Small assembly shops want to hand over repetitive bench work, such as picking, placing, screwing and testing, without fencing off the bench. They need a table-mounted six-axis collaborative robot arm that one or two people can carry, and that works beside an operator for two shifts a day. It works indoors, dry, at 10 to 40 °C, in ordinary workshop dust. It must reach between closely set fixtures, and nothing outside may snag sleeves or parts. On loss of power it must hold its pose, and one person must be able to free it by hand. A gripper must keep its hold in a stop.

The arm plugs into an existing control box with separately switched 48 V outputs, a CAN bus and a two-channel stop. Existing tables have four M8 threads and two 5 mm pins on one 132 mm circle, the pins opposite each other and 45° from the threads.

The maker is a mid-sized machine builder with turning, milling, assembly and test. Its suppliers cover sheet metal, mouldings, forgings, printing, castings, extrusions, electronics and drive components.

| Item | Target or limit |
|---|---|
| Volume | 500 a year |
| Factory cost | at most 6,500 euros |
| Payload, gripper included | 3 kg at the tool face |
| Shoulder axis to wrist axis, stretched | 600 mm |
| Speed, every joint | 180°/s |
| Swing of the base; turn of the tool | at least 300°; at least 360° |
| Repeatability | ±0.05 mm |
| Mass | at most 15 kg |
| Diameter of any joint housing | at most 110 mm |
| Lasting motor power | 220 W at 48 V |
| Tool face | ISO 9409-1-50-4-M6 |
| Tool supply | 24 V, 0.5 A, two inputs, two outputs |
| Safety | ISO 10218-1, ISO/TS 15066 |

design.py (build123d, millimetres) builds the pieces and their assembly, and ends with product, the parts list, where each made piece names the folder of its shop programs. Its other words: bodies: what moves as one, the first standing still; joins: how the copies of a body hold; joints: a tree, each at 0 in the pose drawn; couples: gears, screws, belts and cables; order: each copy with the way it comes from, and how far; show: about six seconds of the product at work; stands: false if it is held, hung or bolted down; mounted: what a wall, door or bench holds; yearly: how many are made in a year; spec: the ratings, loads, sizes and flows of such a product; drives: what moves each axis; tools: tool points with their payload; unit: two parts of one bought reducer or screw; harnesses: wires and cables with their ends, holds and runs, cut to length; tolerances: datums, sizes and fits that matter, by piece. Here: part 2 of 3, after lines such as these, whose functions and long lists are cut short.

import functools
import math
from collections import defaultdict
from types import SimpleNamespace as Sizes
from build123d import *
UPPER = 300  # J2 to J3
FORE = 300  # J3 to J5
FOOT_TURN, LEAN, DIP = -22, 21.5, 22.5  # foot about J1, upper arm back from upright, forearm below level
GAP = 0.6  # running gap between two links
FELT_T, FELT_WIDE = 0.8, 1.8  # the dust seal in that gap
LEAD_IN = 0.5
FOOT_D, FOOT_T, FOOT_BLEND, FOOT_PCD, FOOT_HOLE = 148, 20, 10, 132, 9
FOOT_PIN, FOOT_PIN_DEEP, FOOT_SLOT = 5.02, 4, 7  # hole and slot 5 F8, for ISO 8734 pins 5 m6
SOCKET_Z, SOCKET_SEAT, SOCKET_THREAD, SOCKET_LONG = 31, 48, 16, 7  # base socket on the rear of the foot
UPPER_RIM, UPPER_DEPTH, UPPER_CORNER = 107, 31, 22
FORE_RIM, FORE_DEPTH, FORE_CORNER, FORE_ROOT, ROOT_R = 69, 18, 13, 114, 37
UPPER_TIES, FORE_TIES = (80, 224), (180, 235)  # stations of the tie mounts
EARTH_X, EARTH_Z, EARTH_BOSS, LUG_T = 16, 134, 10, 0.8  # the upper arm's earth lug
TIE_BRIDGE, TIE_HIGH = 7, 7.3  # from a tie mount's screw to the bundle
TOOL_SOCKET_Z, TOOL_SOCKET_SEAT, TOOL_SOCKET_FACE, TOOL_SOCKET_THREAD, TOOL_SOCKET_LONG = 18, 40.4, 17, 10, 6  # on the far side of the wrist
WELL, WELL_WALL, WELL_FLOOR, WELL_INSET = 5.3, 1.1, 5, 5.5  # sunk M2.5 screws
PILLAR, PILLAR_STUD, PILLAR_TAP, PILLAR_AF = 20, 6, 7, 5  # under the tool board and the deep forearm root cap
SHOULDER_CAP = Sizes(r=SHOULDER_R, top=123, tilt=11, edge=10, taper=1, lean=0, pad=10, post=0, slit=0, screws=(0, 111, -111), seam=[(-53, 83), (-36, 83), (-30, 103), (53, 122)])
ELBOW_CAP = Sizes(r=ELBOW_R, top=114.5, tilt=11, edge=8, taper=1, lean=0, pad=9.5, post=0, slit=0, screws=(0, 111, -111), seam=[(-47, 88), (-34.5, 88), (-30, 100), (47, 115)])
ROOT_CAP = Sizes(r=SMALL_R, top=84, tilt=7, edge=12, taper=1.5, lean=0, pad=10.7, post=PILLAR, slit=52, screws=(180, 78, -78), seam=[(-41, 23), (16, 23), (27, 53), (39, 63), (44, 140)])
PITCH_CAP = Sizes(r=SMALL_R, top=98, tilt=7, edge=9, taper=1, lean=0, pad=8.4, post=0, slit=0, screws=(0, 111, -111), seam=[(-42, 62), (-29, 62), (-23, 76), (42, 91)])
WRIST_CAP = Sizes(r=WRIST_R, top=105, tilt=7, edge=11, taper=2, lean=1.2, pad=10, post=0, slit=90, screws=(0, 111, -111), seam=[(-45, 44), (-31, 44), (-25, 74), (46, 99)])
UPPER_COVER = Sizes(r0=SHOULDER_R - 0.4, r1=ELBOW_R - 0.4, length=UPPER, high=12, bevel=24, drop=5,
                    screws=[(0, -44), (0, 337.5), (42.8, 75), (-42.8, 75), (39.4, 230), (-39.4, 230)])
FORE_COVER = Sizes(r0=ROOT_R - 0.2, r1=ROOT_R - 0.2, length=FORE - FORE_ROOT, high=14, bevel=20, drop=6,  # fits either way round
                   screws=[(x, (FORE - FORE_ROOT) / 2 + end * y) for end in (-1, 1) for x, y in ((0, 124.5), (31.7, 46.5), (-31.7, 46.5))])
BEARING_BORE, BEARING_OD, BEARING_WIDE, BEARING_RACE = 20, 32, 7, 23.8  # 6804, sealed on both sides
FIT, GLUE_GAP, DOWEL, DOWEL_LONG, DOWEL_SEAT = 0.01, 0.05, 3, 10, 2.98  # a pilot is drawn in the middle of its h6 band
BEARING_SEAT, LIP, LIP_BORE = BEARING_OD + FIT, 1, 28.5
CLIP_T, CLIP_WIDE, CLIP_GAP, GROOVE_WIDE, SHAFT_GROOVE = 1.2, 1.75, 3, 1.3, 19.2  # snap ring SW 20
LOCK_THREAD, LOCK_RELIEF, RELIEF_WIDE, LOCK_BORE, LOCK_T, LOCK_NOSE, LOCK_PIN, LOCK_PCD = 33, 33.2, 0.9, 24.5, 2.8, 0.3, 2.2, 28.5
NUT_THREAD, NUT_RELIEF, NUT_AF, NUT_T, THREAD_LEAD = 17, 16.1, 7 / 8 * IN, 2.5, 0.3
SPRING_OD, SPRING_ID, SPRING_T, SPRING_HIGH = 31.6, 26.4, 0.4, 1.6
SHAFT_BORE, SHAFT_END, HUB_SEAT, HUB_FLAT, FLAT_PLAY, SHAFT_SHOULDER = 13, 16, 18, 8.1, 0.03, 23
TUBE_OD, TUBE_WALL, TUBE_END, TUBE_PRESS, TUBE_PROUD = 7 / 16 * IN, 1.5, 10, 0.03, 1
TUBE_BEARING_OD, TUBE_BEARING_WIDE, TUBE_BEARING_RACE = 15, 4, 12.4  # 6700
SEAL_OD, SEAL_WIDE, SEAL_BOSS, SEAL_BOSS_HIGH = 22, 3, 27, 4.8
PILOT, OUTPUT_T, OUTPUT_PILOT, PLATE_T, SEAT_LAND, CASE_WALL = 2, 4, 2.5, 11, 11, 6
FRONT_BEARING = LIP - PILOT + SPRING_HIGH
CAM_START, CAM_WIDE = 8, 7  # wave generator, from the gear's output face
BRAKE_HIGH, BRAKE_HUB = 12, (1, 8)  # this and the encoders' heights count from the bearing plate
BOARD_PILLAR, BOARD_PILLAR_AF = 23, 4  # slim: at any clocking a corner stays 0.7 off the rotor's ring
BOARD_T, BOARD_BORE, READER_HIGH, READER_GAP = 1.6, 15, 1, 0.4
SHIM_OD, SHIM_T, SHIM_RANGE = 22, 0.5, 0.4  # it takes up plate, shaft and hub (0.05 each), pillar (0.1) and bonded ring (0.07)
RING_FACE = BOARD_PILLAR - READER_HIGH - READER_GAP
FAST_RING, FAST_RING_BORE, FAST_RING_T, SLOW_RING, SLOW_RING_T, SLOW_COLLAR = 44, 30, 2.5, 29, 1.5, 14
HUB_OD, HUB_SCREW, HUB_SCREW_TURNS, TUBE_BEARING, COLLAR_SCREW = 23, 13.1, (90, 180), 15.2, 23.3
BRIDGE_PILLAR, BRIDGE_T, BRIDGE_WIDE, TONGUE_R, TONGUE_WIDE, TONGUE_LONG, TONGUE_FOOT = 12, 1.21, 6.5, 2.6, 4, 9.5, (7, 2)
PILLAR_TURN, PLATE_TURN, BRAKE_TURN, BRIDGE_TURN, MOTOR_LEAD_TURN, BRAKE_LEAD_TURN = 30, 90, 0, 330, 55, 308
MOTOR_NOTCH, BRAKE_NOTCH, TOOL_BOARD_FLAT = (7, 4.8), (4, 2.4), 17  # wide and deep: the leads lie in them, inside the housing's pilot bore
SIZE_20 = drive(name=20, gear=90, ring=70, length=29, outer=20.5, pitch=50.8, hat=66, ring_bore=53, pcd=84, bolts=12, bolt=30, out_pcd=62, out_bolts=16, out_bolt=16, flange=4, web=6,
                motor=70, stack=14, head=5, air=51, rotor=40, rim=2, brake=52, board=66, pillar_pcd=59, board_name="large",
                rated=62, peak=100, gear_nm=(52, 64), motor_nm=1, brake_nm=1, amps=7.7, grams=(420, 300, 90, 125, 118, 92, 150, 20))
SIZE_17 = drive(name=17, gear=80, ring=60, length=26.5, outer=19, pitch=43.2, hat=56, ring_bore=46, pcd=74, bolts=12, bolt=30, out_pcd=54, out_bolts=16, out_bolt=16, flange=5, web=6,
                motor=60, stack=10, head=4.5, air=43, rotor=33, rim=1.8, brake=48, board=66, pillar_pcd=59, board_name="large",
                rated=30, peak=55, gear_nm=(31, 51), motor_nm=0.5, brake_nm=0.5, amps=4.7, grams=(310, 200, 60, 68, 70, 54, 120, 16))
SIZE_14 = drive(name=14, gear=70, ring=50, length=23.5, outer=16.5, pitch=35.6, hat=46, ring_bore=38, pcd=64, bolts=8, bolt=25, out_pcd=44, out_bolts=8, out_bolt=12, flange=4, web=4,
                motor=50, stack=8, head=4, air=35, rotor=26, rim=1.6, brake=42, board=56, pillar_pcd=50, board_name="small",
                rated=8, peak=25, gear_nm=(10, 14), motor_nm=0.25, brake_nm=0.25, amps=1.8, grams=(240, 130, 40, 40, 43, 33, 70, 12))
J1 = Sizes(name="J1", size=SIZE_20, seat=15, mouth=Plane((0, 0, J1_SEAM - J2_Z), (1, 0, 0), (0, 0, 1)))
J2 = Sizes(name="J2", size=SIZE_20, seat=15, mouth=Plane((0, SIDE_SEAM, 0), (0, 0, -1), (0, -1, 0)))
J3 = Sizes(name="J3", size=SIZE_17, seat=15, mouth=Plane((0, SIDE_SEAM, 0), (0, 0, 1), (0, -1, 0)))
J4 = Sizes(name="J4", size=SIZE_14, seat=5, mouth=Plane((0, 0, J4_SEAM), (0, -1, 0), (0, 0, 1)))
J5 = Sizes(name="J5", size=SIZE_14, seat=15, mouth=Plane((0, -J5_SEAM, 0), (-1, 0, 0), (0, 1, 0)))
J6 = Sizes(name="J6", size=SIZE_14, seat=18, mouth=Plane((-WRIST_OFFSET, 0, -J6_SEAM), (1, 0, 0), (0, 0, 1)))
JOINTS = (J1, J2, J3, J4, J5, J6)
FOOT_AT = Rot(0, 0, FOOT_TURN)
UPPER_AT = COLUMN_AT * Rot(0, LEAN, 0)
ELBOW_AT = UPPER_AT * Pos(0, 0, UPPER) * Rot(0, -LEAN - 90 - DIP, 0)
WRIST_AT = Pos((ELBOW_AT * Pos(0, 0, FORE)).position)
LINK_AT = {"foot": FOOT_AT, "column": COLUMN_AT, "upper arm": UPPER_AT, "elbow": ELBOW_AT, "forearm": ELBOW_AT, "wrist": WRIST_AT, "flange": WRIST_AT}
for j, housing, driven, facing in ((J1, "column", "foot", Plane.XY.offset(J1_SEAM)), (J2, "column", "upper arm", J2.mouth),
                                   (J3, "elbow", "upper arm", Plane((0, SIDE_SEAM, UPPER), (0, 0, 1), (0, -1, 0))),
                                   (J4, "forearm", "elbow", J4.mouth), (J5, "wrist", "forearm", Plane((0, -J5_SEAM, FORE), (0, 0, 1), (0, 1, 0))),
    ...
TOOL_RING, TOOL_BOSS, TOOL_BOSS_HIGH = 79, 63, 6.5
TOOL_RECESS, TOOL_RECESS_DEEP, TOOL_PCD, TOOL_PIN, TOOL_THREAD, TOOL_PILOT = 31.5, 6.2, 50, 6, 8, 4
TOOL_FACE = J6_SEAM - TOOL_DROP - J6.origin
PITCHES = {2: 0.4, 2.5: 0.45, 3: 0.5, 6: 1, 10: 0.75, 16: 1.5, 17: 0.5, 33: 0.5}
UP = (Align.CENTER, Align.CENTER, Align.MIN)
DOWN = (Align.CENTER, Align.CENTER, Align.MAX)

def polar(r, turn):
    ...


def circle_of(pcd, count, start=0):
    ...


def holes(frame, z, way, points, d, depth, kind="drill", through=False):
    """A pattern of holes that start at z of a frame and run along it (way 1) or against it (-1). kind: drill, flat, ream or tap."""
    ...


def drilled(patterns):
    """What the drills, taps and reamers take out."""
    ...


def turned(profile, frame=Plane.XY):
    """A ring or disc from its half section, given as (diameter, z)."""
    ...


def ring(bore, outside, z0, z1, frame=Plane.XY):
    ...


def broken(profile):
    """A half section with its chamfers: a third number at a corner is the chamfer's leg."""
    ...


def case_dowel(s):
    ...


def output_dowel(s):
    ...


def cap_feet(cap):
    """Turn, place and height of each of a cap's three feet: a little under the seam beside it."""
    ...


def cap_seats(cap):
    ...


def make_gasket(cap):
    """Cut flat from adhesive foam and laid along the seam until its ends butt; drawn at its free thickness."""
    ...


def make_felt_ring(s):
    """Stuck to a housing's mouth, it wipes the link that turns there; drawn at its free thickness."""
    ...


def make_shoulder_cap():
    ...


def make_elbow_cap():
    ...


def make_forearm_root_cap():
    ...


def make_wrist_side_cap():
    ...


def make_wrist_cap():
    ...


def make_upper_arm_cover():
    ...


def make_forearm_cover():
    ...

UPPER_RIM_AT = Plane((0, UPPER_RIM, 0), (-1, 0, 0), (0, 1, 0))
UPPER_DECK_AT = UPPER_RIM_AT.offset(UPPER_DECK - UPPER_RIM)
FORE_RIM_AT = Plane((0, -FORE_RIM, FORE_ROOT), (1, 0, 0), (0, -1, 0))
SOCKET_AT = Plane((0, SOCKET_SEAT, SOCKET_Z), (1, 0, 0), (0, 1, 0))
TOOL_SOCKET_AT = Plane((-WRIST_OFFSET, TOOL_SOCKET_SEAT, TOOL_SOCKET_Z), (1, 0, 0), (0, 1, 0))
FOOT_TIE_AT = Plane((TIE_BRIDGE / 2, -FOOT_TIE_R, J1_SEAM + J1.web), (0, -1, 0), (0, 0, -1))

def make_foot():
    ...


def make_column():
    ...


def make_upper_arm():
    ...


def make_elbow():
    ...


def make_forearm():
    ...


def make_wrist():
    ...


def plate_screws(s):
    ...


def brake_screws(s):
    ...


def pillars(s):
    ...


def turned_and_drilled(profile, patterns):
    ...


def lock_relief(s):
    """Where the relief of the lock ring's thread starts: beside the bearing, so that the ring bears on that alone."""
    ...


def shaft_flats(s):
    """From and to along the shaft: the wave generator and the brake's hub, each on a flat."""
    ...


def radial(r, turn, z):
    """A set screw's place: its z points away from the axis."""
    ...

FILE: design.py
def tool_flange_profile():
    s, top, step, floor = J6.size, -J6.origin - GAP, TOOL_FACE + TOOL_BOSS_HIGH, TOOL_FACE + TOOL_RECESS_DEEP
    return broken([(0, floor), (TOOL_RECESS, floor), (TOOL_RECESS, TOOL_FACE, 1), (TOOL_BOSS, TOOL_FACE, 1), (TOOL_BOSS, step), (TOOL_RING, step, LEAD_IN), (TOOL_RING, top, LEAD_IN),
                   (s.gear + 1.4, top), (s.gear + 1.4, s.output_z + TOOL_PILOT), (s.ring, s.output_z + TOOL_PILOT, LEAD_IN), (s.ring, s.output_z), (0, s.output_z)])


def tool_flange_holes():
    """The output flange's rim closes the ends of the tool's threads."""
    s, thick, turn = J6.size, J6.size.output_z - TOOL_FACE, 180 / J6.size.out_bolts
    screws = circle_of(s.out_pcd, s.out_bolts)
    return [holes(Plane.XY, TOOL_FACE, 1, screws, 6, thick - s.web, "flat"), holes(Plane.XY, TOOL_FACE, 1, screws, 3.4, thick, through=True),
            holes(Plane.XY, TOOL_FACE, 1, circle_of(TOOL_PCD, 4, turn + 45), 6, TOOL_THREAD, "tap"),
            holes(Plane.XY, TOOL_FACE, 1, [polar(TOOL_PCD / 2, turn + 180)], TOOL_PIN, TOOL_RECESS_DEEP, "ream"),
            holes(Plane.XY, TOOL_FACE, 1, output_dowel(s), DOWEL + 0.2, thick, through=True)]


def make_tool_flange():
    return turned_and_drilled(tool_flange_profile(), tool_flange_holes())


def board_blank(s):
    with BuildSketch(mode=Mode.PRIVATE) as blank:
        Circle(s.board / 2)
        with Locations(pillars(s)):
            Circle(2.7 / 2, mode=Mode.SUBTRACT)
    return blank.sketch


def make_drive_board(s):
    with BuildPart() as board:
        with BuildSketch():
            add(board_blank(s))
            Circle(BOARD_BORE / 2, mode=Mode.SUBTRACT)
            for turn, (wide, deep) in ((MOTOR_LEAD_TURN, MOTOR_NOTCH), (BRAKE_LEAD_TURN, BRAKE_NOTCH)):
                with Locations(polar(s.board / 2, turn)):
                    SlotOverall(2 * deep, wide, rotation=turn, mode=Mode.SUBTRACT)
        extrude(amount=BOARD_T)
    return board.part


def make_tool_board():
    """Its flat leaves room over the J6 motor's plug."""
    with BuildPart() as board:
        extrude(board_blank(J6.size), amount=BOARD_T)
        split(bisect_by=Plane.XZ.offset(-TOOL_BOARD_FLAT))
    return board.part


# ================================================================ bought pieces
def make_flexspline(s):
    """The hat-shaped flexspline, on the outer ring of the gear's crossed roller bearing; teeth and rollers are left out"""
    teeth = -s.length + CAM_START
    profile = broken([(s.ring + 0.1, -s.outer), (s.gear, -s.outer, 0.4), (s.gear, 0, 0.4), (s.hat, 0, LEAD_IN), (s.hat, -2.5), (s.pitch - 1, -2.5), (s.pitch - 1, teeth),
                      (s.pitch, teeth), (s.pitch, -3), (s.ring + 0.1, -3)])
    return turned_and_drilled(profile, [holes(Plane.XY, 0, -1, circle_of(s.pcd, s.bolts), 3.5, s.outer), holes(Plane.XY, 0, -1, case_dowel(s), DOWEL + 0.2, 4)])


def make_circular_spline(s):
    """The toothed ring, on the inner ring of the crossed roller bearing."""
    teeth = -s.length + CAM_START
    profile = broken([(s.ring_bore, -s.length, LEAD_IN), (s.ring, -s.length, 0.4), (s.ring, -3.1), (s.ring_bore, -3.1), (s.ring_bore, teeth + CAM_WIDE),
                      (s.pitch + 0.1, teeth + CAM_WIDE), (s.pitch + 0.1, teeth), (s.ring_bore, teeth)])
    return turned_and_drilled(profile, [holes(Plane.XY, -s.length, 1, circle_of(s.out_pcd, s.out_bolts), 3, 7.5), holes(Plane.XY, -s.length, 1, output_dowel(s), DOWEL + 0.2, 4)])


def hub_bore(z0, z1):
    """A hub's bore with its flat."""
    with BuildPart() as bore:
        with Locations((0, 0, z0)):
            Cylinder(HUB_SEAT / 2, z1 - z0, align=UP)
        split(bisect_by=Plane.YZ.offset(HUB_FLAT + FLAT_PLAY), keep=Keep.BOTTOM)
    return bore.solid()


def make_wave_generator(s):
    (z0, z1), race = shaft_flats(s)[0], s.pitch - 1.1
    with BuildPart() as cam:
        add(ring(0, race, z0, z1))
        add([hub_bore(z0, z1), ring(race - 8, race - 2, z0, z0 + 1), ring(race - 8, race - 2, z1 - 1, z1)], mode=Mode.SUBTRACT)
    return cam.part


def make_motor_stator(s):
    with BuildPart() as stack:
        add(turned(broken([(s.air, s.stack_z), (s.motor, s.stack_z, 0.3), (s.motor, s.stack_z + s.stack), (s.air, s.stack_z + s.stack)])))
        with Locations((0, 0, s.stack_z)), PolarLocations(s.air / 2, 18):
            Box(2.4, 1.2, s.stack, align=UP, mode=Mode.SUBTRACT)  # slot mouths
    return stack.part


def make_motor_windings(s):
    inner, outer, top = s.air + 2.6, s.motor - 2 * s.rim, s.stack_z + s.stack
    with BuildPart() as windings:
        for root, tip in ((s.stack_z, s.stack_z - s.head), (top, s.winding_end)):
            add(turned(broken([(inner, root), (outer, root), (outer, tip, 0.6), (inner, tip, 0.6)])))
    return windings.part


def make_motor_rotor(s):
    outer = s.air - 1.2
    with BuildPart() as rotor:
        add(turned(broken([(s.rotor, s.stack_z - 2, 0.3), (outer, s.stack_z - 2), (outer, s.stack_z + s.stack + 2), (s.rotor, s.stack_z + s.stack + 2)])))
        with Locations((0, 0, s.stack_z - 2)), PolarLocations(outer / 2, 20):
            Box(4, 0.5, s.stack + 4, align=UP, mode=Mode.SUBTRACT)  # between the magnets
    return rotor.part


def make_brake_body(s):
    """Friction flange, spacer ring, armature and coil body."""
    z, disc = s.brake_z, s.brake - 8
    profile = [(24, z), (s.brake, z), (s.brake, z + BRAKE_HIGH), (24, z + BRAKE_HIGH), (24, z + 3.6), (disc, z + 3.6), (disc, z + 1.4), (24, z + 1.4)]
    notch = holes(Plane.XY, z, 1, [polar(s.brake / 2 + 1, MOTOR_LEAD_TURN)], 7, BRAKE_HIGH)  # for the motor's leads
    return turned_and_drilled(profile, [holes(Plane.XY, z, 1, brake_screws(s), 2.4, BRAKE_HIGH), notch])


def make_brake_disc(s):
    """The disc floats on its hub's splines; both are drawn as one"""
    z0, z1 = shaft_flats(s)[1]
    with BuildPart() as disc:
        add([ring(0, HUB_OD, z0, z1 - 0.2), ring(0, s.brake - 9, s.brake_z + 1.5, s.brake_z + 3.5)])
        add(hub_bore(z0, z1), mode=Mode.SUBTRACT)
    return disc.part


def make_rotor_encoder_ring():
    return ring(FAST_RING_BORE, FAST_RING, RING_FACE - FAST_RING_T, RING_FACE)


def make_output_encoder_ring():
    """Its collar slides on the tube, clear of the rotor's hub, and is locked where the gauge holds it."""
    back, top = RING_FACE - SLOW_RING_T, 2 * COLLAR_SCREW - RING_FACE
    profile = [(TUBE_END, back), (SLOW_RING, back), (SLOW_RING, RING_FACE), (SLOW_COLLAR, RING_FACE), (SLOW_COLLAR, top), (TUBE_END, top)]
    return turned_and_drilled(profile, [holes(radial(SLOW_COLLAR / 2, 180, COLLAR_SCREW), 0, -1, [(0, 0)], 2, 3)])


def race(d, wide):
    """Where a ball bearing's rings part; the row of balls is drawn as a bead on the outer one"""
    return [(d, 0), (d, 0.3 * wide), (d - wide / 6, 0.4 * wide), (d - wide / 6, 0.6 * wide), (d, 0.7 * wide), (d, wide)]


def make_bearing_inner_ring(bore, parting, wide):
    return turned(broken([(bore, 0, 0.3), *race(parting, wide), (bore, wide, 0.3)]))


def make_bearing_outer_ring(outside, parting, wide):
    return turned(broken([(outside, 0, 0.3), (outside, wide, 0.3), *race(parting + 0.06, wide)[::-1]]))


def make_snap_ring(bore):
    with BuildPart() as clip:
        with BuildSketch():
            Circle(bore / 2 + CLIP_WIDE)
            Circle(bore / 2, mode=Mode.SUBTRACT)
            Rectangle(bore, CLIP_GAP, align=(Align.MIN, Align.CENTER), mode=Mode.SUBTRACT)
        extrude(amount=CLIP_T)
    return clip.part


def make_encoder_shim():
    return ring(SHAFT_END + 0.1, SHIM_OD, 0, SHIM_T)


def make_wave_spring():
    wave = (SPRING_HIGH - SPRING_T) / 2
    rims = [Edge.make_spline([(*polar(d / 2, turn), wave + wave * math.cos(math.radians(3 * turn))) for turn in range(0, 360, 10)], periodic=True) for d in (SPRING_ID, SPRING_OD)]
    with BuildPart() as spring:
        extrude(Face.make_surface_from_curves(*rims), amount=SPRING_T, dir=(0, 0, 1))
    return spring.part


def make_shaft_seal():
    return turned(broken([(SHAFT_END + 1.5, 0), (SEAL_OD, 0, 0.3), (SEAL_OD, SEAL_WIDE), (SEAL_OD - 2, SEAL_WIDE), (SEAL_OD - 2, 1), (SHAFT_END + 2.4, 1),
                          (SHAFT_END + 1.2, SEAL_WIDE - 0.3), (SHAFT_END, SEAL_WIDE - 0.3), (SHAFT_END, 1.7)]))


def make_pillar(length, flats=PILLAR_AF):
    with BuildPart() as pillar:
        with BuildSketch():
            RegularPolygon(flats / 2, 6, major_radius=False, rotation=30)
        extrude(amount=length)
        Cylinder(2.5 / 2, PILLAR_STUD, align=DOWN)
        with Locations((0, 0, length)):
            Cylinder(2.5 / 2, PILLAR_TAP, align=DOWN, mode=Mode.SUBTRACT)
    return pillar.part


def make_screw(d, length):
    """ISO 4762 socket cap screw."""
    head, key = {2: (3.8, 1.5), 2.5: (4.5, 2), 3: (5.5, 2.5)}[d]
    with BuildPart() as screw:
        add(turned(broken([(0, -length), (d, -length, 0.12 * d), (d, 0), (head, 0), (head, d, 0.1 * d), (0, d)])))
        with BuildSketch(Plane.XY.offset(d)):
            RegularPolygon(key / 2, 6, major_radius=False)
        extrude(amount=-0.55 * d, mode=Mode.SUBTRACT)
    return screw.part


def make_set_screw(length):
    """ISO 4026 M2."""
    with BuildPart() as screw:
        add(turned(broken([(0, -length), (2, -length, 0.25), (2, 0), (0, 0)])))
        with BuildSketch():
            RegularPolygon(0.45, 6, major_radius=False)
        extrude(amount=-0.4 * length, mode=Mode.SUBTRACT)
    return screw.part


def make_dowel():
    return turned(broken([(0, 0), (DOWEL, 0, 0.3), (DOWEL, DOWEL_LONG, 0.3), (0, DOWEL_LONG)]))


def make_tie_mount():
    """Screw-down lug with a bridge that the tie passes under."""
    with BuildPart() as mount:
        with BuildSketch():
            with Locations((0, TIE_BRIDGE / 2)):
                RectangleRounded(7, TIE_BRIDGE + 8, 1)
            Circle(1.4, mode=Mode.SUBTRACT)
        extrude(amount=1.6)
        with BuildSketch(Plane.YZ):
            with Locations((TIE_BRIDGE, 2.75)):
                Rectangle(7, 5.5)
                Rectangle(4.4, 2.3, mode=Mode.SUBTRACT)
        extrude(amount=2.5, both=True)
    return mount.part


def make_base_socket():
    """M17 hybrid panel connector, three power contacts, earth and five signal contacts, screwed in from the front by its M16 x 1.5 thread."""
    with BuildPart() as socket:
        add(turned(broken([(0, -SOCKET_LONG), (SOCKET_THREAD, -SOCKET_LONG, 0.8), (SOCKET_THREAD, 0), (17, 0), (17, 20, 0.5), (14, 20), (14, 8), (0, 8)])))
        with BuildSketch():
            RegularPolygon(9, 6, major_radius=False)
        extrude(amount=4)
        with Locations((0, 0, 8)), PolarLocations(4.5, 9):
            Cylinder(0.5, 8, align=UP)
    return socket.part


def make_tool_socket():
    """M8 panel socket with six contacts (IEC 61076-2-104), screwed in from the front by its M10 x 0.75 thread."""
    with BuildPart() as socket:
        add(turned(broken([(0, 0), (TOOL_SOCKET_THREAD, 0), (TOOL_SOCKET_THREAD, -TOOL_SOCKET_LONG, LEAD_IN), (0, -TOOL_SOCKET_LONG)])))
        with BuildSketch():
            RegularPolygon(6, 6, major_radius=False)
        extrude(amount=6)
        add([ring(5.4, 8, -1, 6), *drilled([holes(Plane.XY, 6, -1, [(0, 0), *circle_of(3.4, 5)], 0.7, 5)])], mode=Mode.SUBTRACT)
    return socket.part


# ================================================================ copies, joins and order
PLACES, BODIES, JOINS = defaultdict(list), defaultdict(list), []


def put(piece, body, *places):
    """Places copies of a piece on a body, and gives their names."""
    names = [f"{piece}-{len(PLACES[piece]) + k + 1}" for k in range(len(places))]
    PLACES[piece] += places
    BODIES[body] += names
    return names


def point(frame, x=0, y=0, z=0):
    return [round(v, 3) for v in (frame * Pos(x, y, z)).position]


def way(frame, x=0, y=0, z=0):
    return [round(v, 6) for v in (frame * Pos(x, y, z)).position - frame.position]


def step(names, frame, side, travel):
    return {"put": names, "from": way(frame, z=side), "travel": travel}


for piece, body in (("Foot", "foot"), ("Column", "column"), ("Upper arm", "upper arm"), ("Elbow", "elbow"), ("Forearm", "forearm"), ("Wrist", "wrist")):
    put(piece, body, LINK_AT[body])


def place_drive(j):
    """Places one drive's pieces, and notes the steps that build it, seat it in its housing and bolt on its output."""
    s, at, out, n = j.size, j.at, j.out_at, j.size.name
    fixed, spun, driven, top = j.housing, f"{j.name} rotor", j.driven, j.size.board_z + BOARD_T
    on = lambda frame, points, z, flip=0: [frame * Location((x, y, z), (flip, 0, 0)) for x, y in points]
    stand = lambda piece, z, which=(0, 1, 2): put(piece, fixed, *(at * Rot(0, 0, PILLAR_TURN + 120 * k) * Pos(s.pillar_pcd / 2, 0, z) for k in which))
    back, fore = (lambda names, travel=70: step(names, at, 1, travel)), (lambda names, travel=70: step(names, at, -1, travel))
    set_screw = lambda piece, body, frame: step(put(piece, body, frame), frame, 1, 30)
    case = put(f"Drive case {n}", fixed, at)
    case_pin = put("Dowel", fixed, *on(at, case_dowel(s), (s.flange - DOWEL_LONG) / 2))
    j.stator, j.windings, j.magnets = put(f"Motor stator {s.motor}", fixed, at), put(f"Motor windings {s.motor}", fixed, at), put(f"Motor rotor {s.motor}", spun, at)
    shaft = put(f"Rotor shaft {n}", spun, at)
    front, rear = (put("Rotor bearing inner ring", spun, at * Pos(0, 0, z)) + put("Rotor bearing outer ring", fixed, at * Pos(0, 0, z)) for z in (FRONT_BEARING, s.plate_z + LIP))
    spring = put("Wave spring", fixed, at * Pos(0, 0, LIP - PILOT))
    plate, plate_bolts = put(f"Bearing plate {n}", fixed, at), put("Plate screw, thread lock", fixed, *on(at, plate_screws(s), s.brake_z))
    lock_ring, shaft_clip = put("Bearing lock ring, thread lock", fixed, at * Pos(0, 0, s.groove_z)), put("Shaft circlip", spun, at * Pos(0, 0, s.groove_z))
    cam_nut = put("Wave generator nut, thread lock", spun, at * Pos(0, 0, -s.length + CAM_START))
    bush = put("Lead bush", fixed, at * Pos(*polar(s.lead_r, MOTOR_LEAD_TURN), s.plate_z))
    j.brake, disc = put(f"Brake body {s.brake}", fixed, at), put(f"Brake disc {s.brake}", spun, at)
    brake_bolts = put("Brake screw, thread lock", fixed, *on(at, brake_screws(s), s.brake_z + BRAKE_HIGH))
    flexspline, j.spline, j.cam = put(f"Flexspline {n}", fixed, at), put(f"Circular spline {n}", driven, out), put(f"Wave generator {n}", spun, at)
    flange, tube = put(f"Output flange {n}", driven, out), put(f"Output tube {n}", driven, out)
    out_pin = put("Dowel", driven, *on(out, output_dowel(s), s.output_z + (OUTPUT_T - DOWEL_LONG) / 2))
    seal = put("Shaft seal", driven, out * Pos(0, 0, s.seal_z))
    fast, slow = at * Pos(0, 0, s.brake_z), out * Pos(0, 0, s.brake_z)
    hub, fast_ring, slow_ring = put("Encoder hub", spun, fast), put("Rotor encoder ring", spun, fast), put("Output encoder ring", driven, fast)
    shim = put("Encoder shim", spun, fast * Pos(0, 0, BRAKE_HUB[1]))
    steady = put("Tube bearing outer ring", spun, fast * Pos(0, 0, TUBE_BEARING)) + put("Tube bearing inner ring", driven, slow * Pos(0, 0, TUBE_BEARING))
    posts = stand("Board pillar", s.brake_z)
    j.board = put(f"Drive board {s.board_name}", fixed, at * Pos(0, 0, s.board_z))
    if j is J6:
        over_board = [back(stand("Pillar", top))]
    else:
        j.posts = stand("Bridge pillar", top, (0, 2))
        j.bridge = put(f"Cable bridge {s.board_name}", fixed, at * Location((0, 0, top + BRIDGE_PILLAR), (0, 0, BRIDGE_TURN)))
        over_board = [back(j.posts), back(j.bridge),
                      back(put("Board screw, thread lock", fixed, *on(at, pillars(s)[1:2], top), *on(at, pillars(s)[::2], top + BRIDGE_PILLAR + BRIDGE_T)))]
    j.closed = over_board[-1]["put"][0]
    felt = put(f"Felt ring {n}", fixed, at * Pos(0, 0, -j.origin - FELT_T))
    gear_bolts = put(f"Gear screw {s.bolt}, thread lock", fixed, *on(at, circle_of(s.pcd, s.bolts), -s.outer, 180))
    out_bolts = put(f"Output screw {s.out_bolt}, thread lock", driven, *on(out, circle_of(s.out_pcd, s.out_bolts), s.output_z - s.web, 180))
    # The seal's rubber jacket and lip are drawn as fitted, without their squeeze; the gear's two faces take flange sealant, the pillars thread lock
    JOINS.extend([a[0], b[0], how] for a, b, how in (
        (j.stator, case, "glue"), (j.magnets, shaft, "glue"), (fast_ring, hub, "glue"), (felt, [f"{fixed.capitalize()}-1"], "glue"), (front, shaft, "press"), (rear, shaft, "press"),
        (steady, hub, "press"), (tube, flange, "press"), (seal, flange, "press"), (case_pin, case, "press"), (out_pin, flange, "press")))
    hub_screws = [set_screw("Hub set screw, thread lock", spun, fast * radial((SHAFT_END - FIT) / 2 + 3, turn, HUB_SCREW).location) for turn in HUB_SCREW_TURNS]
    collar_screw = set_screw("Collar set screw, thread lock", driven, fast * radial((TUBE_END - FIT) / 2 + 2, 180, COLLAR_SCREW).location)
    clamp_cam = fore(cam_nut) | {"note": "hold the shaft by its rear flat"}
    set_fast = back(shim) | {"note": f"try the hub, and choose the shim that brings its ring {READER_HIGH + READER_GAP} under the pillars' tops"}
    set_slow = back(slow_ring) | {"note": f"hold it against the gauge, {READER_HIGH + READER_GAP} under the pillars' tops, until its screw is tight"}
    # On the bench two shop screws hold the output flange until its own screws go in
    j.build = [{"group": f"{j.name} shaft", "steps": [{"put": shaft}, back(j.magnets), fore(front)]},
               {"group": f"{j.name} plate", "steps": [{"put": plate}, fore(bush, 20), back(rear, 20), back(lock_ring, 20), back(posts, 20)]},
               {"group": f"{j.name} hub", "steps": [{"put": hub}, fore(steady, 20), back(fast_ring, 20)]},
               {"group": f"{j.name} output", "steps": [{"put": flange}, back(out_pin, 30), back(tube, 30), back(seal, 110)]},
               {"group": f"{j.name} drive", "steps": [{"put": case}, fore(case_pin, 20), back(j.stator + j.windings), back(spring), back([f"@{j.name} shaft"]), back([f"@{j.name} plate"]),
                                                      back(plate_bolts), back(shaft_clip), fore(flexspline + j.spline + j.cam), clamp_cam, back(j.brake + disc), back(brake_bolts),
                                                      set_fast, back([f"@{j.name} hub"]), *hub_screws, fore([f"@{j.name} output"], 110), set_slow, collar_screw,
                                                      back(j.board), *over_board]}]
    j.fit = [fore([f"@{j.name} drive"], 140), fore(gear_bolts, 50), fore(felt, 50)]
    j.bolt_on = fore(out_bolts, 100 if j is J4 else 60)


for j in JOINTS:
    place_drive(j)

ROOT_AT = ELBOW_AT * J4.mouth.location
COVER_STEPS = [step(put("Pillar", "forearm", *(ROOT_AT * Location((x, y, z), (0, 0, turn)) for turn, x, y, z in cap_feet(ROOT_CAP))), ROOT_AT, 1, 70)]
TIE_STEPS = {}
CAPS = (("Shoulder", J2, SHOULDER_CAP), ("Elbow", J3, ELBOW_CAP), ("Forearm root", J4, ROOT_CAP), ("Wrist side", J5, PITCH_CAP), ("Wrist", J6, WRIST_CAP))
for name, j, cap in CAPS:
    frame = LINK_AT[j.housing] * j.mouth.location
    COVER_STEPS.append(step(put(f"{name} gasket", j.housing, frame), frame, 1, 75))
    JOINS.append([f"{name} gasket-1", f"{j.housing.capitalize()}-1", "glue"])
for piece, body, frame, feet in (
        *((f"{name} cap", j.housing, j.mouth, cap_seats(cap)) for name, j, cap in CAPS),
        ("Upper arm cover", "upper arm", UPPER_RIM_AT, [(x, y, 0) for x, y in UPPER_COVER.screws]), ("Forearm cover", "forearm", FORE_RIM_AT, [(x, y, 0) for x, y in FORE_COVER.screws])):
    frame = LINK_AT[body] * frame.location
    COVER_STEPS += [step(put(piece, body, frame), frame, 1, 75), step(put("Cover screw, nylon patch", body, *(frame * Pos(x, y, z + WELL_FLOOR) for x, y, z in feet)), frame, 1, 80)]
TIES_AT = {"foot": [FOOT_AT * FOOT_TIE_AT.location], "upper arm": [UPPER_AT * UPPER_DECK_AT.location * Pos(0, z) for z in UPPER_TIES],
           "forearm": [ELBOW_AT * FORE_RIM_AT.location * Pos(0, z - FORE_ROOT) for z in FORE_TIES]}
for body, frames in TIES_AT.items():
    TIE_STEPS[body] = [step(put("Tie mount", body, *frames), frames[0], 1, 40), step(put("Tie mount screw, nylon patch", body, *(f * Pos(0, 0, 1.6) for f in frames)), frames[0], 1, 45)]
EARTH = UPPER_AT * UPPER_RIM_AT.location * Pos(-EARTH_X, EARTH_Z)
TIE_STEPS["upper arm"].append(step(put("Earth screw, nylon patch", "upper arm", EARTH * Pos(0, 0, LUG_T)), EARTH, 1, 30))  # tightened on the lug once the bus is laid
SOCKET, TOOL_SOCKET = FOOT_AT * SOCKET_AT.location, WRIST_AT * TOOL_SOCKET_AT.location
put("Base socket", "foot", SOCKET)
JOINS.append(["Elbow plug-1", "Elbow-1", "press"])
TOOL_BOARD = J6.at * Pos(0, 0, J6.size.board_z + BOARD_T + PILLAR)
TOOL_STEPS = [step(put("Tool flange", "flange", J6.out_at), J6.at, -1, 40), J6.bolt_on, step(put("Tool board", "wrist", TOOL_BOARD), TOOL_BOARD, 1, 50),
              step(put("Board screw, thread lock", "wrist", *(TOOL_BOARD * Pos(x, y, BOARD_T) for x, y in pillars(J6.size))), TOOL_BOARD, 1, 50),
              step(put("Tool socket", "wrist", TOOL_SOCKET), TOOL_SOCKET, 1, 40)]

ORDER = [*(group for j in JOINTS for group in j.build),
         {"group": "column", "steps": [{"put": ["Column-1"]}, *J1.fit]},
         {"group": "forearm", "steps": [{"put": ["Forearm-1"]}, *TIE_STEPS["forearm"], *J4.fit]},
         {"group": "elbow", "steps": [{"put": ["Elbow-1"]}, step(["@forearm"], J4.at, 1, 60), J4.bolt_on, step(put("Elbow plug", "elbow", ELBOW_AT), ELBOW_AT, -1, 30), *J3.fit]},
         {"group": "wrist", "steps": [{"put": ["Wrist-1"]}, *J5.fit, *J6.fit, *TOOL_STEPS]},
         {"put": ["Foot-1"]}, *TIE_STEPS["foot"], step(["@column"], J1.at, 1, 60), J1.bolt_on, step(["Base socket-1"], SOCKET, 1, 50), *J2.fit,
         step(["Upper arm-1"], J2.at, -1, 60), J2.bolt_on, *TIE_STEPS["upper arm"], step(["@elbow"], J3.at, 1, 60), J3.bolt_on,
         step(["@wrist"], J5.at, 1, 60), J5.bolt_on, *COVER_STEPS]

# ================================================================ wiring
# The control box gives four 48 V lines with one return. They are looped from board to board with earth and the CAN pair.
# CAN: a twisted pair of 120 ohms from drive to drive, with a lay of 20, opened only at the contacts. It has no jacket, so that it bears the twist in the output tubes.
#   The base socket's leads and the short link to the tool board are twisted wires. The control box and the tool board terminate it.
# +48V (motors): 4.6 A lasting, limited by the box to 8 A for a second, 5 A slow fuse. The braking chopper lies on the arm's side of the box's contactor.
#   Each large board feeds its bridge through a 5 A fast fuse. A small board's 2.5 A fuse feeds its bridge and all beyond it, and so guards the 3 A plugs of the wrist.
# VLOG (0.6 A, fused at 1): stays on in a stop. Each board makes +5V (encoders) and +3V3 (controller, CAN) of it, the tool board also +24V.
# VGATE (0.1 A, fused at 0.5): the gate drivers' only supply. Without it no bridge can switch, whatever its controller does.
# VBRK (0.6 A, fused at 1): the brakes' only supply, which no motor can feed.
# GND (the return of all four): 5.9 A to J1 and 5.2 A to J2, on a heavier core and contacts; 4 A to J3, and under 3 A on the plugs of the wrist.
# Stop button: on the control box. Its two channels open +48V, VGATE and VBRK: the torque goes and the brakes close, and the encoders go on counting.
# Release button: on the control box. While held it gives VBRK alone, and the chosen joint's board opens its brake, so that one person can move the arm without drive power.
# Battery pack: for a full power failure. In the box's place at the base socket it gives VLOG and VBRK, terminates the CAN pair, and has a release button for each joint.
# Earth: the foot by the base socket's shell, the upper arm by its lug, the other links by their boards' earth pours and pillars. The tool flange lies on the J6 gear.
# Motors: each on the three-phase bridge of its own board, plug J3, by its "motor" leads (7.7, 4.7 or 1.8 A by size; 12, 9 or 5.6 A at peak, on plugs of 12, 12 or 6 A).
# Brakes: each on the low switch of its own board, plug J4, by its "brake" leads (0.1 A to open, then pulsed to half).
# Encoders: both rings of a drive are read by chips under its board, and need no cable.
# Tool: 24 V (VTOOL, 0.6 A, fused at 0.75), two protected outputs and two inputs, from the tool board, plug J2, by the "Tool socket" leads. No wire crosses J6.
SIDE_PLUG, TUBE_PLUG, MOTOR_PLUG, BRAKE_PLUG = "J1", "J2", "J3", "J4"
SIDE_PLUG_TURN, TUBE_PLUG_TURN, MOTOR_PLUG_TURN, BRAKE_PLUG_TURN = 332, 210, 90, 291
CORES = {"+48V": "red", "GND": "black", "PE": "green-yellow", "VLOG": "orange", "CANH": "white", "CANL": "blue", "VGATE": "violet", "VBRK": "grey"}
THIN_CORES = {"VLOG": 0.6, "VGATE": 0.1, "VBRK": 0.6}  # amps
TOOL_AMPS = 0.4  # the tool board's share of VLOG
MOTOR_LINE = {"J1": 4.6, "J2": 4, "J3": 3, "J4": 2, "J5": 1.4, "J6": 1}  # amps on +48V into each drive, for it and all beyond
HEAVY_RETURN, HEAVY_CONTACT = "AWG18", 6  # the return as far as J2, and the amps of Micro-Fit's contacts for that size; those for AWG20 bear 5
PAIR_CORES = {"CANH": 0.05, "CANL": 0.05}
SOCKET_PINS = ("1", "2", "PE", "A", "B", "C", "D", "E")  # the base socket's contact for each core; its third power contact is spare

TOOL_CORES = (("VTOOL", "brown", 0.6), ("OUT1", "white", 0.3), ("GND", "blue", 0.6), ("OUT2", "black", 0.3), ("IN1", "grey", 0.01), ("IN2", "pink", 0.01))
MOTOR_WIRES = {20: "AWG18", 17: "AWG20", 14: "AWG22"}


def plug(j, ref, **more):
    return {"board": j.board[0], "ref": ref, **more}


def by_board(j, r, turn, high):
    return point(j.at, *polar(r, turn), j.size.board_z + high)


def dressed(*via):
    """A run that is bent by hand along its points, and stays so."""
    return {"via": list(via), "dressed": True}


def drive_leads(j):
    """Motor and brake come with their leads, and the motor's pass the bush as the bearing plate goes on; all are listed where they are plugged"""
    s, edge, gauge = j.size, j.size.board / 2, MOTOR_WIRES[j.size.name]
    over_plug = 29 if s.board_name == "large" else 17
    motor = {"on": j.windings[0], "by": "lead", "at": point(j.at, *polar(s.lead_r, MOTOR_LEAD_TURN), s.winding_end), "out": way(j.at, z=1),
             "row": way(j.at, *polar(1, MOTOR_LEAD_TURN + 90)), "pitch": 1.4}
    brake = {"on": j.brake[0], "by": "lead", "at": by_board(j, s.brake / 2, BRAKE_LEAD_TURN, -14), "out": way(j.at, *polar(1, BRAKE_LEAD_TURN)),
             "row": way(j.at, *polar(1, BRAKE_LEAD_TURN + 90)), "pitch": 1}
    motor_way = [by_board(j, r, MOTOR_LEAD_TURN, z) for r, z in ((s.lead_r, 2 - BOARD_PILLAR), (edge - 2, -9), (edge - 2, 3), (edge - 2, over_plug))]
    brake_way = [by_board(j, edge - 0.8, BRAKE_LEAD_TURN, z) for z in (-8, 2, 14)]
    return [{"name": f"{j.name} motor", "after": j.closed, "ends": {"motor": motor, "board": plug(j, MOTOR_PLUG, fitted_in_place=True)},
             "runs": [dressed("motor", *motor_way, "board")],
             "wires": [[net, f"motor.{k}", f"board.{k}", f"{gauge} PTFE {colour}", s.amps] for k, (net, colour) in enumerate(zip("UVW", ("yellow", "blue", "brown")), 1)]},
            {"name": f"{j.name} brake", "after": j.closed, "ends": {"brake": brake, "board": plug(j, BRAKE_PLUG)},
             "runs": [dressed("brake", *brake_way, "board")],
             "wires": [[net, f"brake.{k}", f"board.{k}", "AWG26 PTFE white", 0.1] for k, net in enumerate(("VBRK", "BRAKE"), 1)]}]


def ties(body):
    return {f"tie{k}": {"tie": mount, "at": point(frame, 0, TIE_BRIDGE, TIE_HIGH), "along": way(frame, y=1)} for k, (mount, frame) in enumerate(zip(TIE_STEPS[body][0]["put"], TIES_AT[body]), 1)}


def bridge_tie(j):
    return {j.name: {"tie": j.bridge[0], "at": by_board(j, 0, 0, BOARD_T + BRIDGE_PILLAR - 5), "along": way(j.at, z=1)}}


def through(j, end, length, *onward):
    """From a drive's tube plug to the tie on its bridge, and in a braid down its hollow shaft to the next tie: only that second length twists."""
    loop, high = (47, 29) if j.size.board_name == "large" else (37, 18)
    return [[end, loop, by_board(j, 12, TUBE_PLUG_TURN, high), j.name],
            {"via": [j.name, length, point(j.at), point(j.at, z=j.size.output_z), *onward], "cover": "braid"}]


def bus_wires(gauge, to, thin=THIN_CORES, pins=range(1, 9), feed="+48V"):
    """The wires that lead to a drive. The return also carries what that drive, those beyond and the tool board take from the thin lines."""
    share = 1 - JOINTS.index(to) / len(JOINTS)
    back = round(MOTOR_LINE[to.name] + TOOL_AMPS + share * (sum(THIN_CORES.values()) - TOOL_AMPS), 2)
    loads = {"+48V": MOTOR_LINE[to.name], "GND": back, "PE": 0} | thin
    gauges = {"+48V": gauge, "GND": HEAVY_RETURN if to in (J1, J2) else gauge, "PE": gauge}
    return [[feed if k == 1 else net, f"in.{pin}", f"out.{k}", f"{gauges.get(net, 'AWG26')} PTFE flex {colour}", loads[net]]
            for k, (pin, (net, colour)) in enumerate(zip(pins, CORES.items()), 1) if net in loads]


def bus(name, after, start, end, runs, gauge, to, holds=None, feed="+48V"):
    """One length of the bus: six fine-stranded wires and the CAN pair."""
    pair = [[net, f"in.{k}", f"out.{k}", f"AWG26 twisted pair PTFE flex {colour}", PAIR_CORES[net]] for k, (net, colour) in enumerate(CORES.items(), 1) if net in PAIR_CORES]
    return {"name": name, "after": after, "ends": {"in": start, "out": end}, "holds": holds or {}, "runs": runs, "wires": bus_wires(gauge, to, feed=feed) + pair}


def earthed(harness):
    """The same length with its earth core led over the upper arm's lug, whose barrel takes both ends."""
    net, start, end, *wire = harness["wires"].pop(2)
    harness["wires"] += [[net, start, "lug.1", *wire], [net, "lug.1", end, *wire]]
    harness["ends"]["lug"] = {"on": "Earth screw, nylon patch-1", "by": "ring M3", "at": point(EARTH), "out": way(EARTH, y=-1), "row": way(EARTH, z=1)}
    harness["runs"].append(["tie1", 42, "lug"])
    return harness


def threaded(j, **more):
    return plug(j, TUBE_PLUG, fitted_in_place=True, keyed="its tied length reaches only its own socket", **more)


def beside(j, **more):
    return plug(j, SIDE_PLUG, keyed="its length reaches only its own socket", **more)


def in_foot(side, mate, **more):
    """A half of the plug pair that lies in the foot."""
    return {"body": "foot", "by": "Micro-Fit 2x4", "at": point(FOOT_AT, 24, -4, 14), "out": way(FOOT_AT, y=side), "row": way(FOOT_AT, x=1), "mates": mate, "amps": HEAVY_CONTACT, **more}


INLET = {"on": "Base socket-1", "by": "lead", "at": point(SOCKET, z=-SOCKET_LONG), "out": way(SOCKET, z=-1),
         "pins": {pin: point(SOCKET, x, y, -SOCKET_LONG) for pin, (x, y) in zip(SOCKET_PINS, circle_of(4, len(SOCKET_PINS)))}}
J3_BAR = J3.at * Location((0, 0, J3.size.board_z + BOARD_T + BRIDGE_PILLAR + BRIDGE_T), (0, 0, BRIDGE_TURN)) * Pos(J3.size.pillar_pcd / 4, 0)
ELBOW_TIE = {"tie": J3.bridge[0], "at": point(J3_BAR, 0, 11, 2), "along": way(J3_BAR, y=1), "after": "@J3 drive"}
WRIST_TIE = {"tie": J6.closed, "at": by_board(J6, J6.size.pillar_pcd / 2, PILLAR_TURN - 12, 10), "along": way(J6.at, *polar(1, PILLAR_TURN), -0.5)}
TWISTED = {"cover": "twisted"}
HARNESSES = [
    *(harness for j in JOINTS for harness in drive_leads(j)),
    {"name": "Inlet", "after": "Base socket-1", "ends": {"in": INLET, "out": in_foot(1, "Foot bus.in", fitted_in_place=True)},
     "runs": [dressed("in", point(FOOT_AT, 3, 28, 24), point(FOOT_AT, 20, 17, 15), "out") | TWISTED], "wires": bus_wires("AWG20", J1, THIN_CORES | PAIR_CORES, SOCKET_PINS)},
    # Both lengths on the J1 board are plugged and tied on the bench, before that drive goes into the column.
    bus("Foot bus", J1.closed, in_foot(-1, "Inlet.out", after="Base socket-1"), threaded(J1, amps=HEAVY_CONTACT),
        [*through(J1, "out", 195, point(FOOT_AT, -5, 2, 23), point(FOOT_AT, -22, -8, 17), point(FOOT_AT, -23, -26, 22), "tie1"), ["tie1", 46, point(FOOT_AT, 18, -29, 20), "in"]],
        "AWG20", J1, bridge_tie(J1) | {"tie1": ties("foot")["tie1"] | {"after": "Base socket-1"}}),
    bus("Column bus", J1.closed, beside(J1, amps=HEAVY_CONTACT), beside(J2, amps=HEAVY_CONTACT, after="Upper arm-1"),
        [["in", 108, by_board(J1, 28, 305, 46), by_board(J2, 34, SIDE_PLUG_TURN, 28), "out"]], "AWG20", J2),
    earthed(bus("Upper arm bus", J3.bolt_on["put"][0], threaded(J2), threaded(J3),
                [*through(J2, "in", 215, point(UPPER_AT, 0, UPPER_RIM, 22), "tie1"), {"via": ["tie1", 144, "tie2"], "cover": "braid"},
                 *through(J3, "out", 195, point(UPPER_AT, 0, UPPER_RIM, UPPER - 20), "tie2")], "AWG20", J3, bridge_tie(J2) | bridge_tie(J3) | ties("upper arm"))),
    # Threaded, plugged and tied on the J4 drive on the bench. Its tail is led through the empty elbow and out at the cap's rim before the J3 drive goes in.
    bus("Elbow bus", J4.closed, beside(J3, after="@J3 drive"), threaded(J4),
        [["in", 63, point(J3_BAR, 0, -3, 13), point(J3_BAR, 0, -2, 2), "bar"], *through(J4, "out", 156, by_board(J3, 37, 14, -5), by_board(J3, 35, 24, 12), "bar")],
        "AWG22", J4, bridge_tie(J4) | {"bar": ELBOW_TIE}),
    bus("Forearm bus", J5.bolt_on["put"][0], beside(J4), threaded(J5),
        [["in", 140, by_board(J4, 31.5, 345, 15), by_board(J4, 32, 350, -3), by_board(J4, 45, 0, -10), point(ELBOW_AT, 0, -FORE_RIM - 3, FORE_ROOT + 18), "tie1"],
         {"via": ["tie1", 55, "tie2"], "cover": "braid"}, *through(J5, "out", 165, point(ELBOW_AT, 0, -FORE_RIM - 5, FORE - 14), "tie2")],
        "AWG22", J5, bridge_tie(J5) | ties("forearm"), feed="VM>+48V"),
    bus("Wrist bus", "@J6 drive", beside(J5), plug(J6, TUBE_PLUG, keyed="the tool bus has four cores, and reaches only the other socket"),
        [["in", 104, by_board(J5, 29, 348, 18), by_board(J5, 32, 352, 0), by_board(J6, 35, 15, -16), by_board(J6, 33, 18, 2), "pillar"], ["pillar", 56, by_board(J6, 16, TUBE_PLUG_TURN, 17), "out"]],
        "AWG22", J6, {"pillar": WRIST_TIE}, feed="VM>+48V"),
    {"name": "Tool bus", "after": "@J6 drive", "ends": {"in": beside(J6), "out": {"board": "Tool board-1", "ref": "J1", "after": "Tool socket-1"}},
     "runs": [dressed("in", by_board(J6, 29, SIDE_PLUG_TURN, 17), by_board(J6, 34, SIDE_PLUG_TURN, 21), "out") | TWISTED],
     "wires": [[net, f"in.{list(CORES).index(net) + 1}", f"out.{k}", f"AWG26 PTFE flex {CORES[net]}", amps]
               for k, (net, amps) in enumerate(({"VLOG": TOOL_AMPS, "GND": TOOL_AMPS} | PAIR_CORES).items(), 1)]},
    {"name": "Tool socket", "after": "Tool socket-1",
     "ends": {"socket": {"on": "Tool socket-1", "by": "lead", "at": point(TOOL_SOCKET, z=-TOOL_SOCKET_LONG), "out": way(TOOL_SOCKET, z=-1), "row": way(TOOL_SOCKET, x=1), "pitch": 1},
              "board": {"board": "Tool board-1", "ref": "J2", "fitted_in_place": True}},
     "runs": [dressed("socket", by_board(J6, 31, 90, -8), by_board(J6, 31, 90, 20), "board")],
     "wires": [[net, f"socket.{k}", f"board.{k}", f"AWG30 PTFE {colour}", amps] for k, (net, colour, amps) in enumerate(TOOL_CORES, 1)]}]

# ================================================================ bill of pieces
BLUE, WHITE = "#1c263b paint", "#f1eff3 plastic"


def made(name, material, finish):
    return {name: {"folder": name.split(",")[0].lower().replace(" ", "_"), "material": material, "finish": finish}}


def unit(bought, *parts):
    return {name: {"bought": bought, "material": material, "finish": finish, "grams": grams} for name, material, finish, grams in parts}


def thread(male, d, start, end):
    return {"male": male, "d": d, "pitch": PITCHES[d], "from": list(start), "to": list(end)}


PIECES = made("Foot", "aluminium 6061-T6", BLUE) | made("Tool flange", "aluminium 6061-T6", "bright aluminium")
PIECES |= made("Tool board", "FR4", "green") | made("Encoder hub", "aluminium 6061-T6", "aluminium") | made("Lead bush", "PTFE", "white plastic")
PIECES |= made("Elbow plug", "TPE", BLUE.replace("paint", "plastic"))
for name in ("Bearing lock ring, thread lock", "Wave generator nut, thread lock"):
    PIECES |= made(name, "free-cutting steel 11SMnPb30", "blackened steel")
for name, *_ in CAPS:
    PIECES |= made(f"{name} gasket", "foam", "black foam")
for name in ("Column", "Upper arm", "Elbow", "Forearm", "Wrist"):
    PIECES |= made(name, "aluminium A356", BLUE)  # treated to T6 at the foundry, before machining
for name in ("Shoulder cap", "Elbow cap", "Forearm root cap", "Wrist side cap", "Wrist cap", "Upper arm cover", "Forearm cover"):
    PIECES |= made(name, "PC-ABS", WHITE)
for s in (SIZE_20, SIZE_17, SIZE_14):
    for name in ("Drive case", "Bearing plate", "Output flange", "Output tube"):
        PIECES |= made(f"{name} {s.name}", "aluminium 6061-T6", "aluminium")
    PIECES |= made(f"Rotor shaft {s.name}", "steel C45", "blackened steel") | made(f"Drive board {s.board_name}", "FR4", "green")
    PIECES[f"Rotor shaft {s.name}"]["threads"] = [thread(True, NUT_THREAD, (0, 0, CAM_START - s.length - NUT_T - THREAD_LEAD), (0, 0, CAM_START - s.length))]
    PIECES[f"Bearing plate {s.name}"]["threads"] = [thread(False, LOCK_THREAD, (0, 0, s.brake_z), (0, 0, lock_relief(s) + RELIEF_WIDE))]
    PIECES |= made(f"Cable bridge {s.board_name}", "aluminium 5052-H32", "aluminium") | made(f"Felt ring {s.name}", "felt", "black felt")
    PIECES |= unit(f"strain wave reducer, high torque, hollow hat unit {s.name} with crossed roller bearing, 100 to 1, mean torque up to {s.gear_nm[1]} N m, {s.gear_nm[0]} N m at 2000 rpm",
                   (f"Flexspline {s.name}", "alloy steel", "grey steel", s.grams[0]),
                   (f"Circular spline {s.name}", "bearing steel", "bright steel", s.grams[1]), (f"Wave generator {s.name}", "bearing steel", "bright steel", s.grams[2]))
    PIECES[f"Circular spline {s.name}"]["threads"] = [thread(False, 3, (x, y, -s.length), (x, y, 7 - s.length)) for x, y in circle_of(s.out_pcd, s.out_bolts)]
    PIECES |= unit(f"frameless torque motor {s.motor} x {s.stack}, bore {s.rotor}, {s.motor_nm} N m, 48 V", (f"Motor stator {s.motor}", "laminated silicon steel", "steel", s.grams[3]),
                   (f"Motor windings {s.motor}", "copper, potted", "copper", s.grams[4]), (f"Motor rotor {s.motor}", "steel ring with neodymium magnets", "nickel", s.grams[5]))
    PIECES |= unit(f"spring-applied brake {s.brake_nm} N m, 48 V 5 W, hollow, bore {HUB_SEAT}, {s.brake} x {BRAKE_HIGH}", (f"Brake body {s.brake}", "mild steel S235", "zinc steel", s.grams[6]),
                   (f"Brake disc {s.brake}", "steel hub, disc with linings", "black linings", s.grams[7]))
    PIECES |= {f"Gear screw {s.bolt}, thread lock": {"bought": f"ISO4762 M3x{s.bolt}"}, f"Output screw {s.out_bolt}, thread lock": {"bought": f"ISO4762 M3x{s.out_bolt}"}}
PIECES |= {"Rotor bearing inner ring": {"bought": "BEARING 6804"}, "Rotor bearing outer ring": {"bought": "BEARING 6804"}, "Dowel": {"bought": "ISO2338 3x10"},
           "Plate screw, thread lock": {"bought": "ISO4762 M2x12"}, "Brake screw, thread lock": {"bought": "ISO4762 M2x16"}, "Board screw, thread lock": {"bought": "ISO4762 M2.5x6"},
           "Tie mount screw, nylon patch": {"bought": "ISO4762 M2.5x6"}, "Earth screw, nylon patch": {"bought": "ISO4762 M3x6"},
           "Hub set screw, thread lock": {"bought": "ISO4026 M2x3"}, "Collar set screw, thread lock": {"bought": "ISO4026 M2x2"},
           "Cover screw, nylon patch": {"bought": "ISO4762 M2.5x10", "finish": "stainless steel"}}
PIECES |= unit("magnetic encoder ring 44, bore 30, axial nonius tracks, 32 pairs of 2 mm poles, absolute 18 bit", ("Rotor encoder ring", "steel with magnetic track", "dark grey steel", 13))
PIECES |= unit("magnetic encoder ring 29 on a set-screw collar, bore 10, axial nonius tracks, 32 pairs of 1.28 mm poles, absolute 18 bit",
               ("Output encoder ring", "steel with magnetic track", "dark grey steel", 8))
PIECES |= unit("ball bearing 6700 ZZ, 10 x 15 x 4", ("Tube bearing inner ring", "bearing steel", "bright steel", 0.8), ("Tube bearing outer ring", "bearing steel", "bright steel", 1.1))
PIECES |= unit("shaft circlip without lugs SW 20 x 1.2, groove 19.2 x 1.3", ("Shaft circlip", "spring steel", "blackened steel", 1))
PIECES |= unit(f"shim ring {SHAFT_END} x {SHIM_OD} x {SHIM_T}, steel, DIN 988, chosen from {SHIM_T - SHIM_RANGE:.1f} to {SHIM_T + SHIM_RANGE:.1f} in steps of 0.05",
               ("Encoder shim", "steel", "bright steel", 0.7))
PIECES |= unit("wave spring washer for bearing 6201, 31.6 x 26.4 x 0.4, 50 N", ("Wave spring", "spring steel", "bright steel", 0.74))
PIECES |= unit("rotary shaft seal 16 x 22 x 3, type G, nbr", ("Shaft seal", "rubber NBR", "black rubber", 1.3))
for name, length, flats, grams in (("Board pillar", BOARD_PILLAR, BOARD_PILLAR_AF, 2.7), ("Pillar", PILLAR, PILLAR_AF, 3.6), ("Bridge pillar", BRIDGE_PILLAR, PILLAR_AF, 2.1)):
    PIECES |= unit(f"male-female hexagon standoff M2.5 x {length} + {PILLAR_STUD}, {flats} across flats, brass", (name, "brass", "brass", grams))
    PIECES[name]["threads"] = [thread(True, 2.5, (0, 0, 0), (0, 0, -PILLAR_STUD)), thread(False, 2.5, (0, 0, length), (0, 0, length - PILLAR_TAP))]
PIECES |= unit("screw-down cable tie mount 15 x 7, nylon", ("Tie mount", "PA6", "white plastic", 0.5))
PIECES |= unit("circular connector M17 hybrid, 3 + PE + 5 pins, panel, front mount, PE joined to the shell, with twisted leads, power 630 V 14 A, signals 60 V 3.6 A",
               ("Base socket", "brass, nickel plated", "nickel", 28))
PIECES |= unit("circular connector M8, 6 contacts, panel, front mount, with leads, 30 V, 1.5 A", ("Tool socket", "brass, nickel plated", "nickel", 6))
for name in ("Wave spring", "Shaft circlip"):
    PIECES[name]["flexible"] = True
PIECES["Output encoder ring"]["threads"] = [thread(False, 2, (-SLOW_COLLAR / 2, 0, COLLAR_SCREW), (-TUBE_END / 2, 0, COLLAR_SCREW))]
PIECES["Bearing lock ring, thread lock"]["threads"] = [thread(True, LOCK_THREAD, (0, 0, 0), (0, 0, LOCK_T))]
PIECES["Wave generator nut, thread lock"]["threads"] = [thread(False, NUT_THREAD, (0, 0, 0), (0, 0, -NUT_T))]
PIECES["Base socket"]["threads"] = [thread(True, SOCKET_THREAD, (0, 0, 0), (0, 0, -SOCKET_LONG))]
PIECES["Tool socket"]["threads"] = [thread(True, TOOL_SOCKET_THREAD, (0, 0, 0), (0, 0, -TOOL_SOCKET_LONG))]

# The ranges are the controller's, which also keeps the links off each other; there are no stops
# J5's leaves 27 for a finger between the J6 housing and the forearm's edge
# Each axis: the body nearer the foot, the body beyond, its direction, its angle from the middle of its range as drawn, and half that range.
AXES = [(J1, "foot", "column", [0, 0, 1], -FOOT_TURN, 175), (J2, "column", "upper arm", [0, 1, 0], LEAN, 130), (J3, "upper arm", "elbow", [0, 1, 0], -LEAN - 90 - DIP, 150),
        (J4, "elbow", "forearm", way(ELBOW_AT, z=1), 0, 175), (J5, "forearm", "wrist", [0, 1, 0], DIP, 90), (J6, "wrist", "flange", [0, 0, 1], 0, 360)]
RATIO = 101  # flexspline held, output on the 202-tooth ring


def feature(piece, **words):
    TOLERANCES.setdefault(piece, {"general": "ISO 2768-mK", "features": []})["features"].append(words)


def fit(piece, frame, z, d, size):
    feature(piece, at=point(frame.location, z=z), d=round(d, 3), size=size)


def lengths(piece, datum, *faces):
    """Faces of a turned piece, each as (diameter, z), that are held within 0.05 from its datum face."""
    for d, z in faces:
        feature(piece, at=[-d / 2, 0, round(z, 3)], place=0.05)
    TOLERANCES[piece]["datums"] = [[-datum[0] / 2, 0, round(datum[1], 3)]]


TOLERANCES = {}
for j in JOINTS:
    fit(j.housing.capitalize(), j.mouth, j.seat + SEAT_LAND / 2, j.size.case, "H7")
for j in JOINTS[:-1]:
    fit(j.driven.capitalize(), j.facing, j.output + 1, j.size.ring, "H7")
for s in (SIZE_20, SIZE_17, SIZE_14):
    fit(f"Output flange {s.name}", Plane.XY, s.output_z + OUTPUT_T / 2, s.ring - FIT, "js6")
    fit(f"Output flange {s.name}", Plane.XY, PILOT / 2 - s.length, s.ring_bore - FIT, "js6")
    fit(f"Output flange {s.name}", Plane.XY, -s.length, TUBE_END, "H7")
    fit(f"Output tube {s.name}", Plane.XY, -s.length, TUBE_END + TUBE_PRESS, "js6")
    fit(f"Output tube {s.name}", Plane.XY, s.board_z, TUBE_END - FIT, "js6")
    fit(f"Drive case {s.name}", Plane.XY, s.stack_z, s.case - FIT, "js6")
    fit(f"Drive case {s.name}", Plane.XY, CASE_WALL / 2, BEARING_SEAT, "JS6")
    fit(f"Drive case {s.name}", Plane.XY, -PILOT / 2, s.hat - FIT, "js6")
    fit(f"Drive case {s.name}", Plane.XY, s.winding_end, s.motor + GLUE_GAP, "H6")
    fit(f"Bearing plate {s.name}", Plane.XY, s.plate_z + PILOT / 2, s.motor + GLUE_GAP - FIT, "js6")
    fit(f"Bearing plate {s.name}", Plane.XY, s.plate_z + BEARING_WIDE / 2, BEARING_SEAT, "JS6")
    (cam0, cam1), (_, hub1) = shaft_flats(s)
    fit(f"Rotor shaft {s.name}", Plane.XY, (cam0 + cam1) / 2, HUB_SEAT - FIT, "js5")
    fit(f"Rotor shaft {s.name}", Plane.XY, FRONT_BEARING + BEARING_WIDE / 2, BEARING_BORE + FIT, "js5")
    fit(f"Rotor shaft {s.name}", Plane.XY, s.groove_z - BEARING_WIDE / 2, BEARING_BORE + FIT, "js5")
    fit(f"Rotor shaft {s.name}", Plane.XY, hub1 + 3, SHAFT_END - FIT, "js5")
    feature(f"Rotor shaft {s.name}", at=[HUB_FLAT, 0, (cam0 + cam1) / 2], place=0.02)
    lengths(f"Rotor shaft {s.name}", (SHAFT_SHOULDER - 1, s.plate_z + LIP), (HUB_SEAT + 1, cam1), (SHAFT_END + 0.7, hub1))
    lengths(f"Bearing plate {s.name}", (s.motor + 4, s.brake_z), (LIP_BORE + 2, s.plate_z + LIP), (s.motor + 4, s.case_end))
    lengths(f"Drive case {s.name}", (s.hat + 4, 0), (s.motor + 4, s.case_end))
    for x, y in pillars(s):
        feature(f"Bearing plate {s.name}", at=point(Pos(x, y), z=s.brake_z - PILLAR_TAP / 2), d=2.5, position=0.1)
lengths("Encoder hub", (HUB_OD - 3, BRAKE_HUB[1] + SHIM_T), (FAST_RING - 6, RING_FACE - FAST_RING_T))
fit("Encoder hub", Plane.XY, BRAKE_HUB[1] + 2, SHAFT_END, "H6")
fit("Encoder hub", Plane.XY, TUBE_BEARING + 2, TUBE_BEARING_OD - FIT, "JS6")
fit("Foot", Plane((FOOT_PCD / 2, 0, 0)), FOOT_PIN_DEEP / 2, FOOT_PIN, "JS8")  # the slot's width likewise
fit("Tool flange", Plane.XY, J6.size.output_z + 3, J6.size.ring, "H7")
fit("Tool flange", Plane.XY, TOOL_FACE + 3, TOOL_RECESS, "H7")
fit("Tool flange", Plane.XY, TOOL_FACE + 3, TOOL_BOSS, "h7")


def copies(name, piece):
    return [place * piece for place in PLACES[name]]


if __name__ == "__main__":
    assembly = Compound(children=[
        *copies("Foot", make_foot()),  # Foot
        *copies("Column", make_column()),  # Column
        *copies("Upper arm", make_upper_arm()),  # Upper arm
        *copies("Elbow", make_elbow()),  # Elbow
        *copies("Forearm", make_forearm()),  # Forearm
        *copies("Wrist", make_wrist()),  # Wrist
        *copies("Tool flange", make_tool_flange()),  # Tool flange
        *copies("Shoulder cap", make_shoulder_cap()),  # Shoulder cap
        *copies("Elbow cap", make_elbow_cap()),  # Elbow cap
        *copies("Forearm root cap", make_forearm_root_cap()),  # Forearm root cap
        *copies("Wrist side cap", make_wrist_side_cap()),  # Wrist side cap
        *copies("Wrist cap", make_wrist_cap()),  # Wrist cap
        *copies("Upper arm cover", make_upper_arm_cover()),  # Upper arm cover
        *copies("Forearm cover", make_forearm_cover()),  # Forearm cover
        *copies("Shoulder gasket", make_gasket(SHOULDER_CAP)),  # Shoulder gasket
        *copies("Elbow gasket", make_gasket(ELBOW_CAP)),  # Elbow gasket
        *copies("Forearm root gasket", make_gasket(ROOT_CAP)),  # Forearm root gasket
        *copies("Wrist side gasket", make_gasket(PITCH_CAP)),  # Wrist side gasket
        *copies("Wrist gasket", make_gasket(WRIST_CAP)),  # Wrist gasket
        *copies("Felt ring 20", make_felt_ring(SIZE_20)),  # Felt ring 20
        *copies("Felt ring 17", make_felt_ring(SIZE_17)),  # Felt ring 17
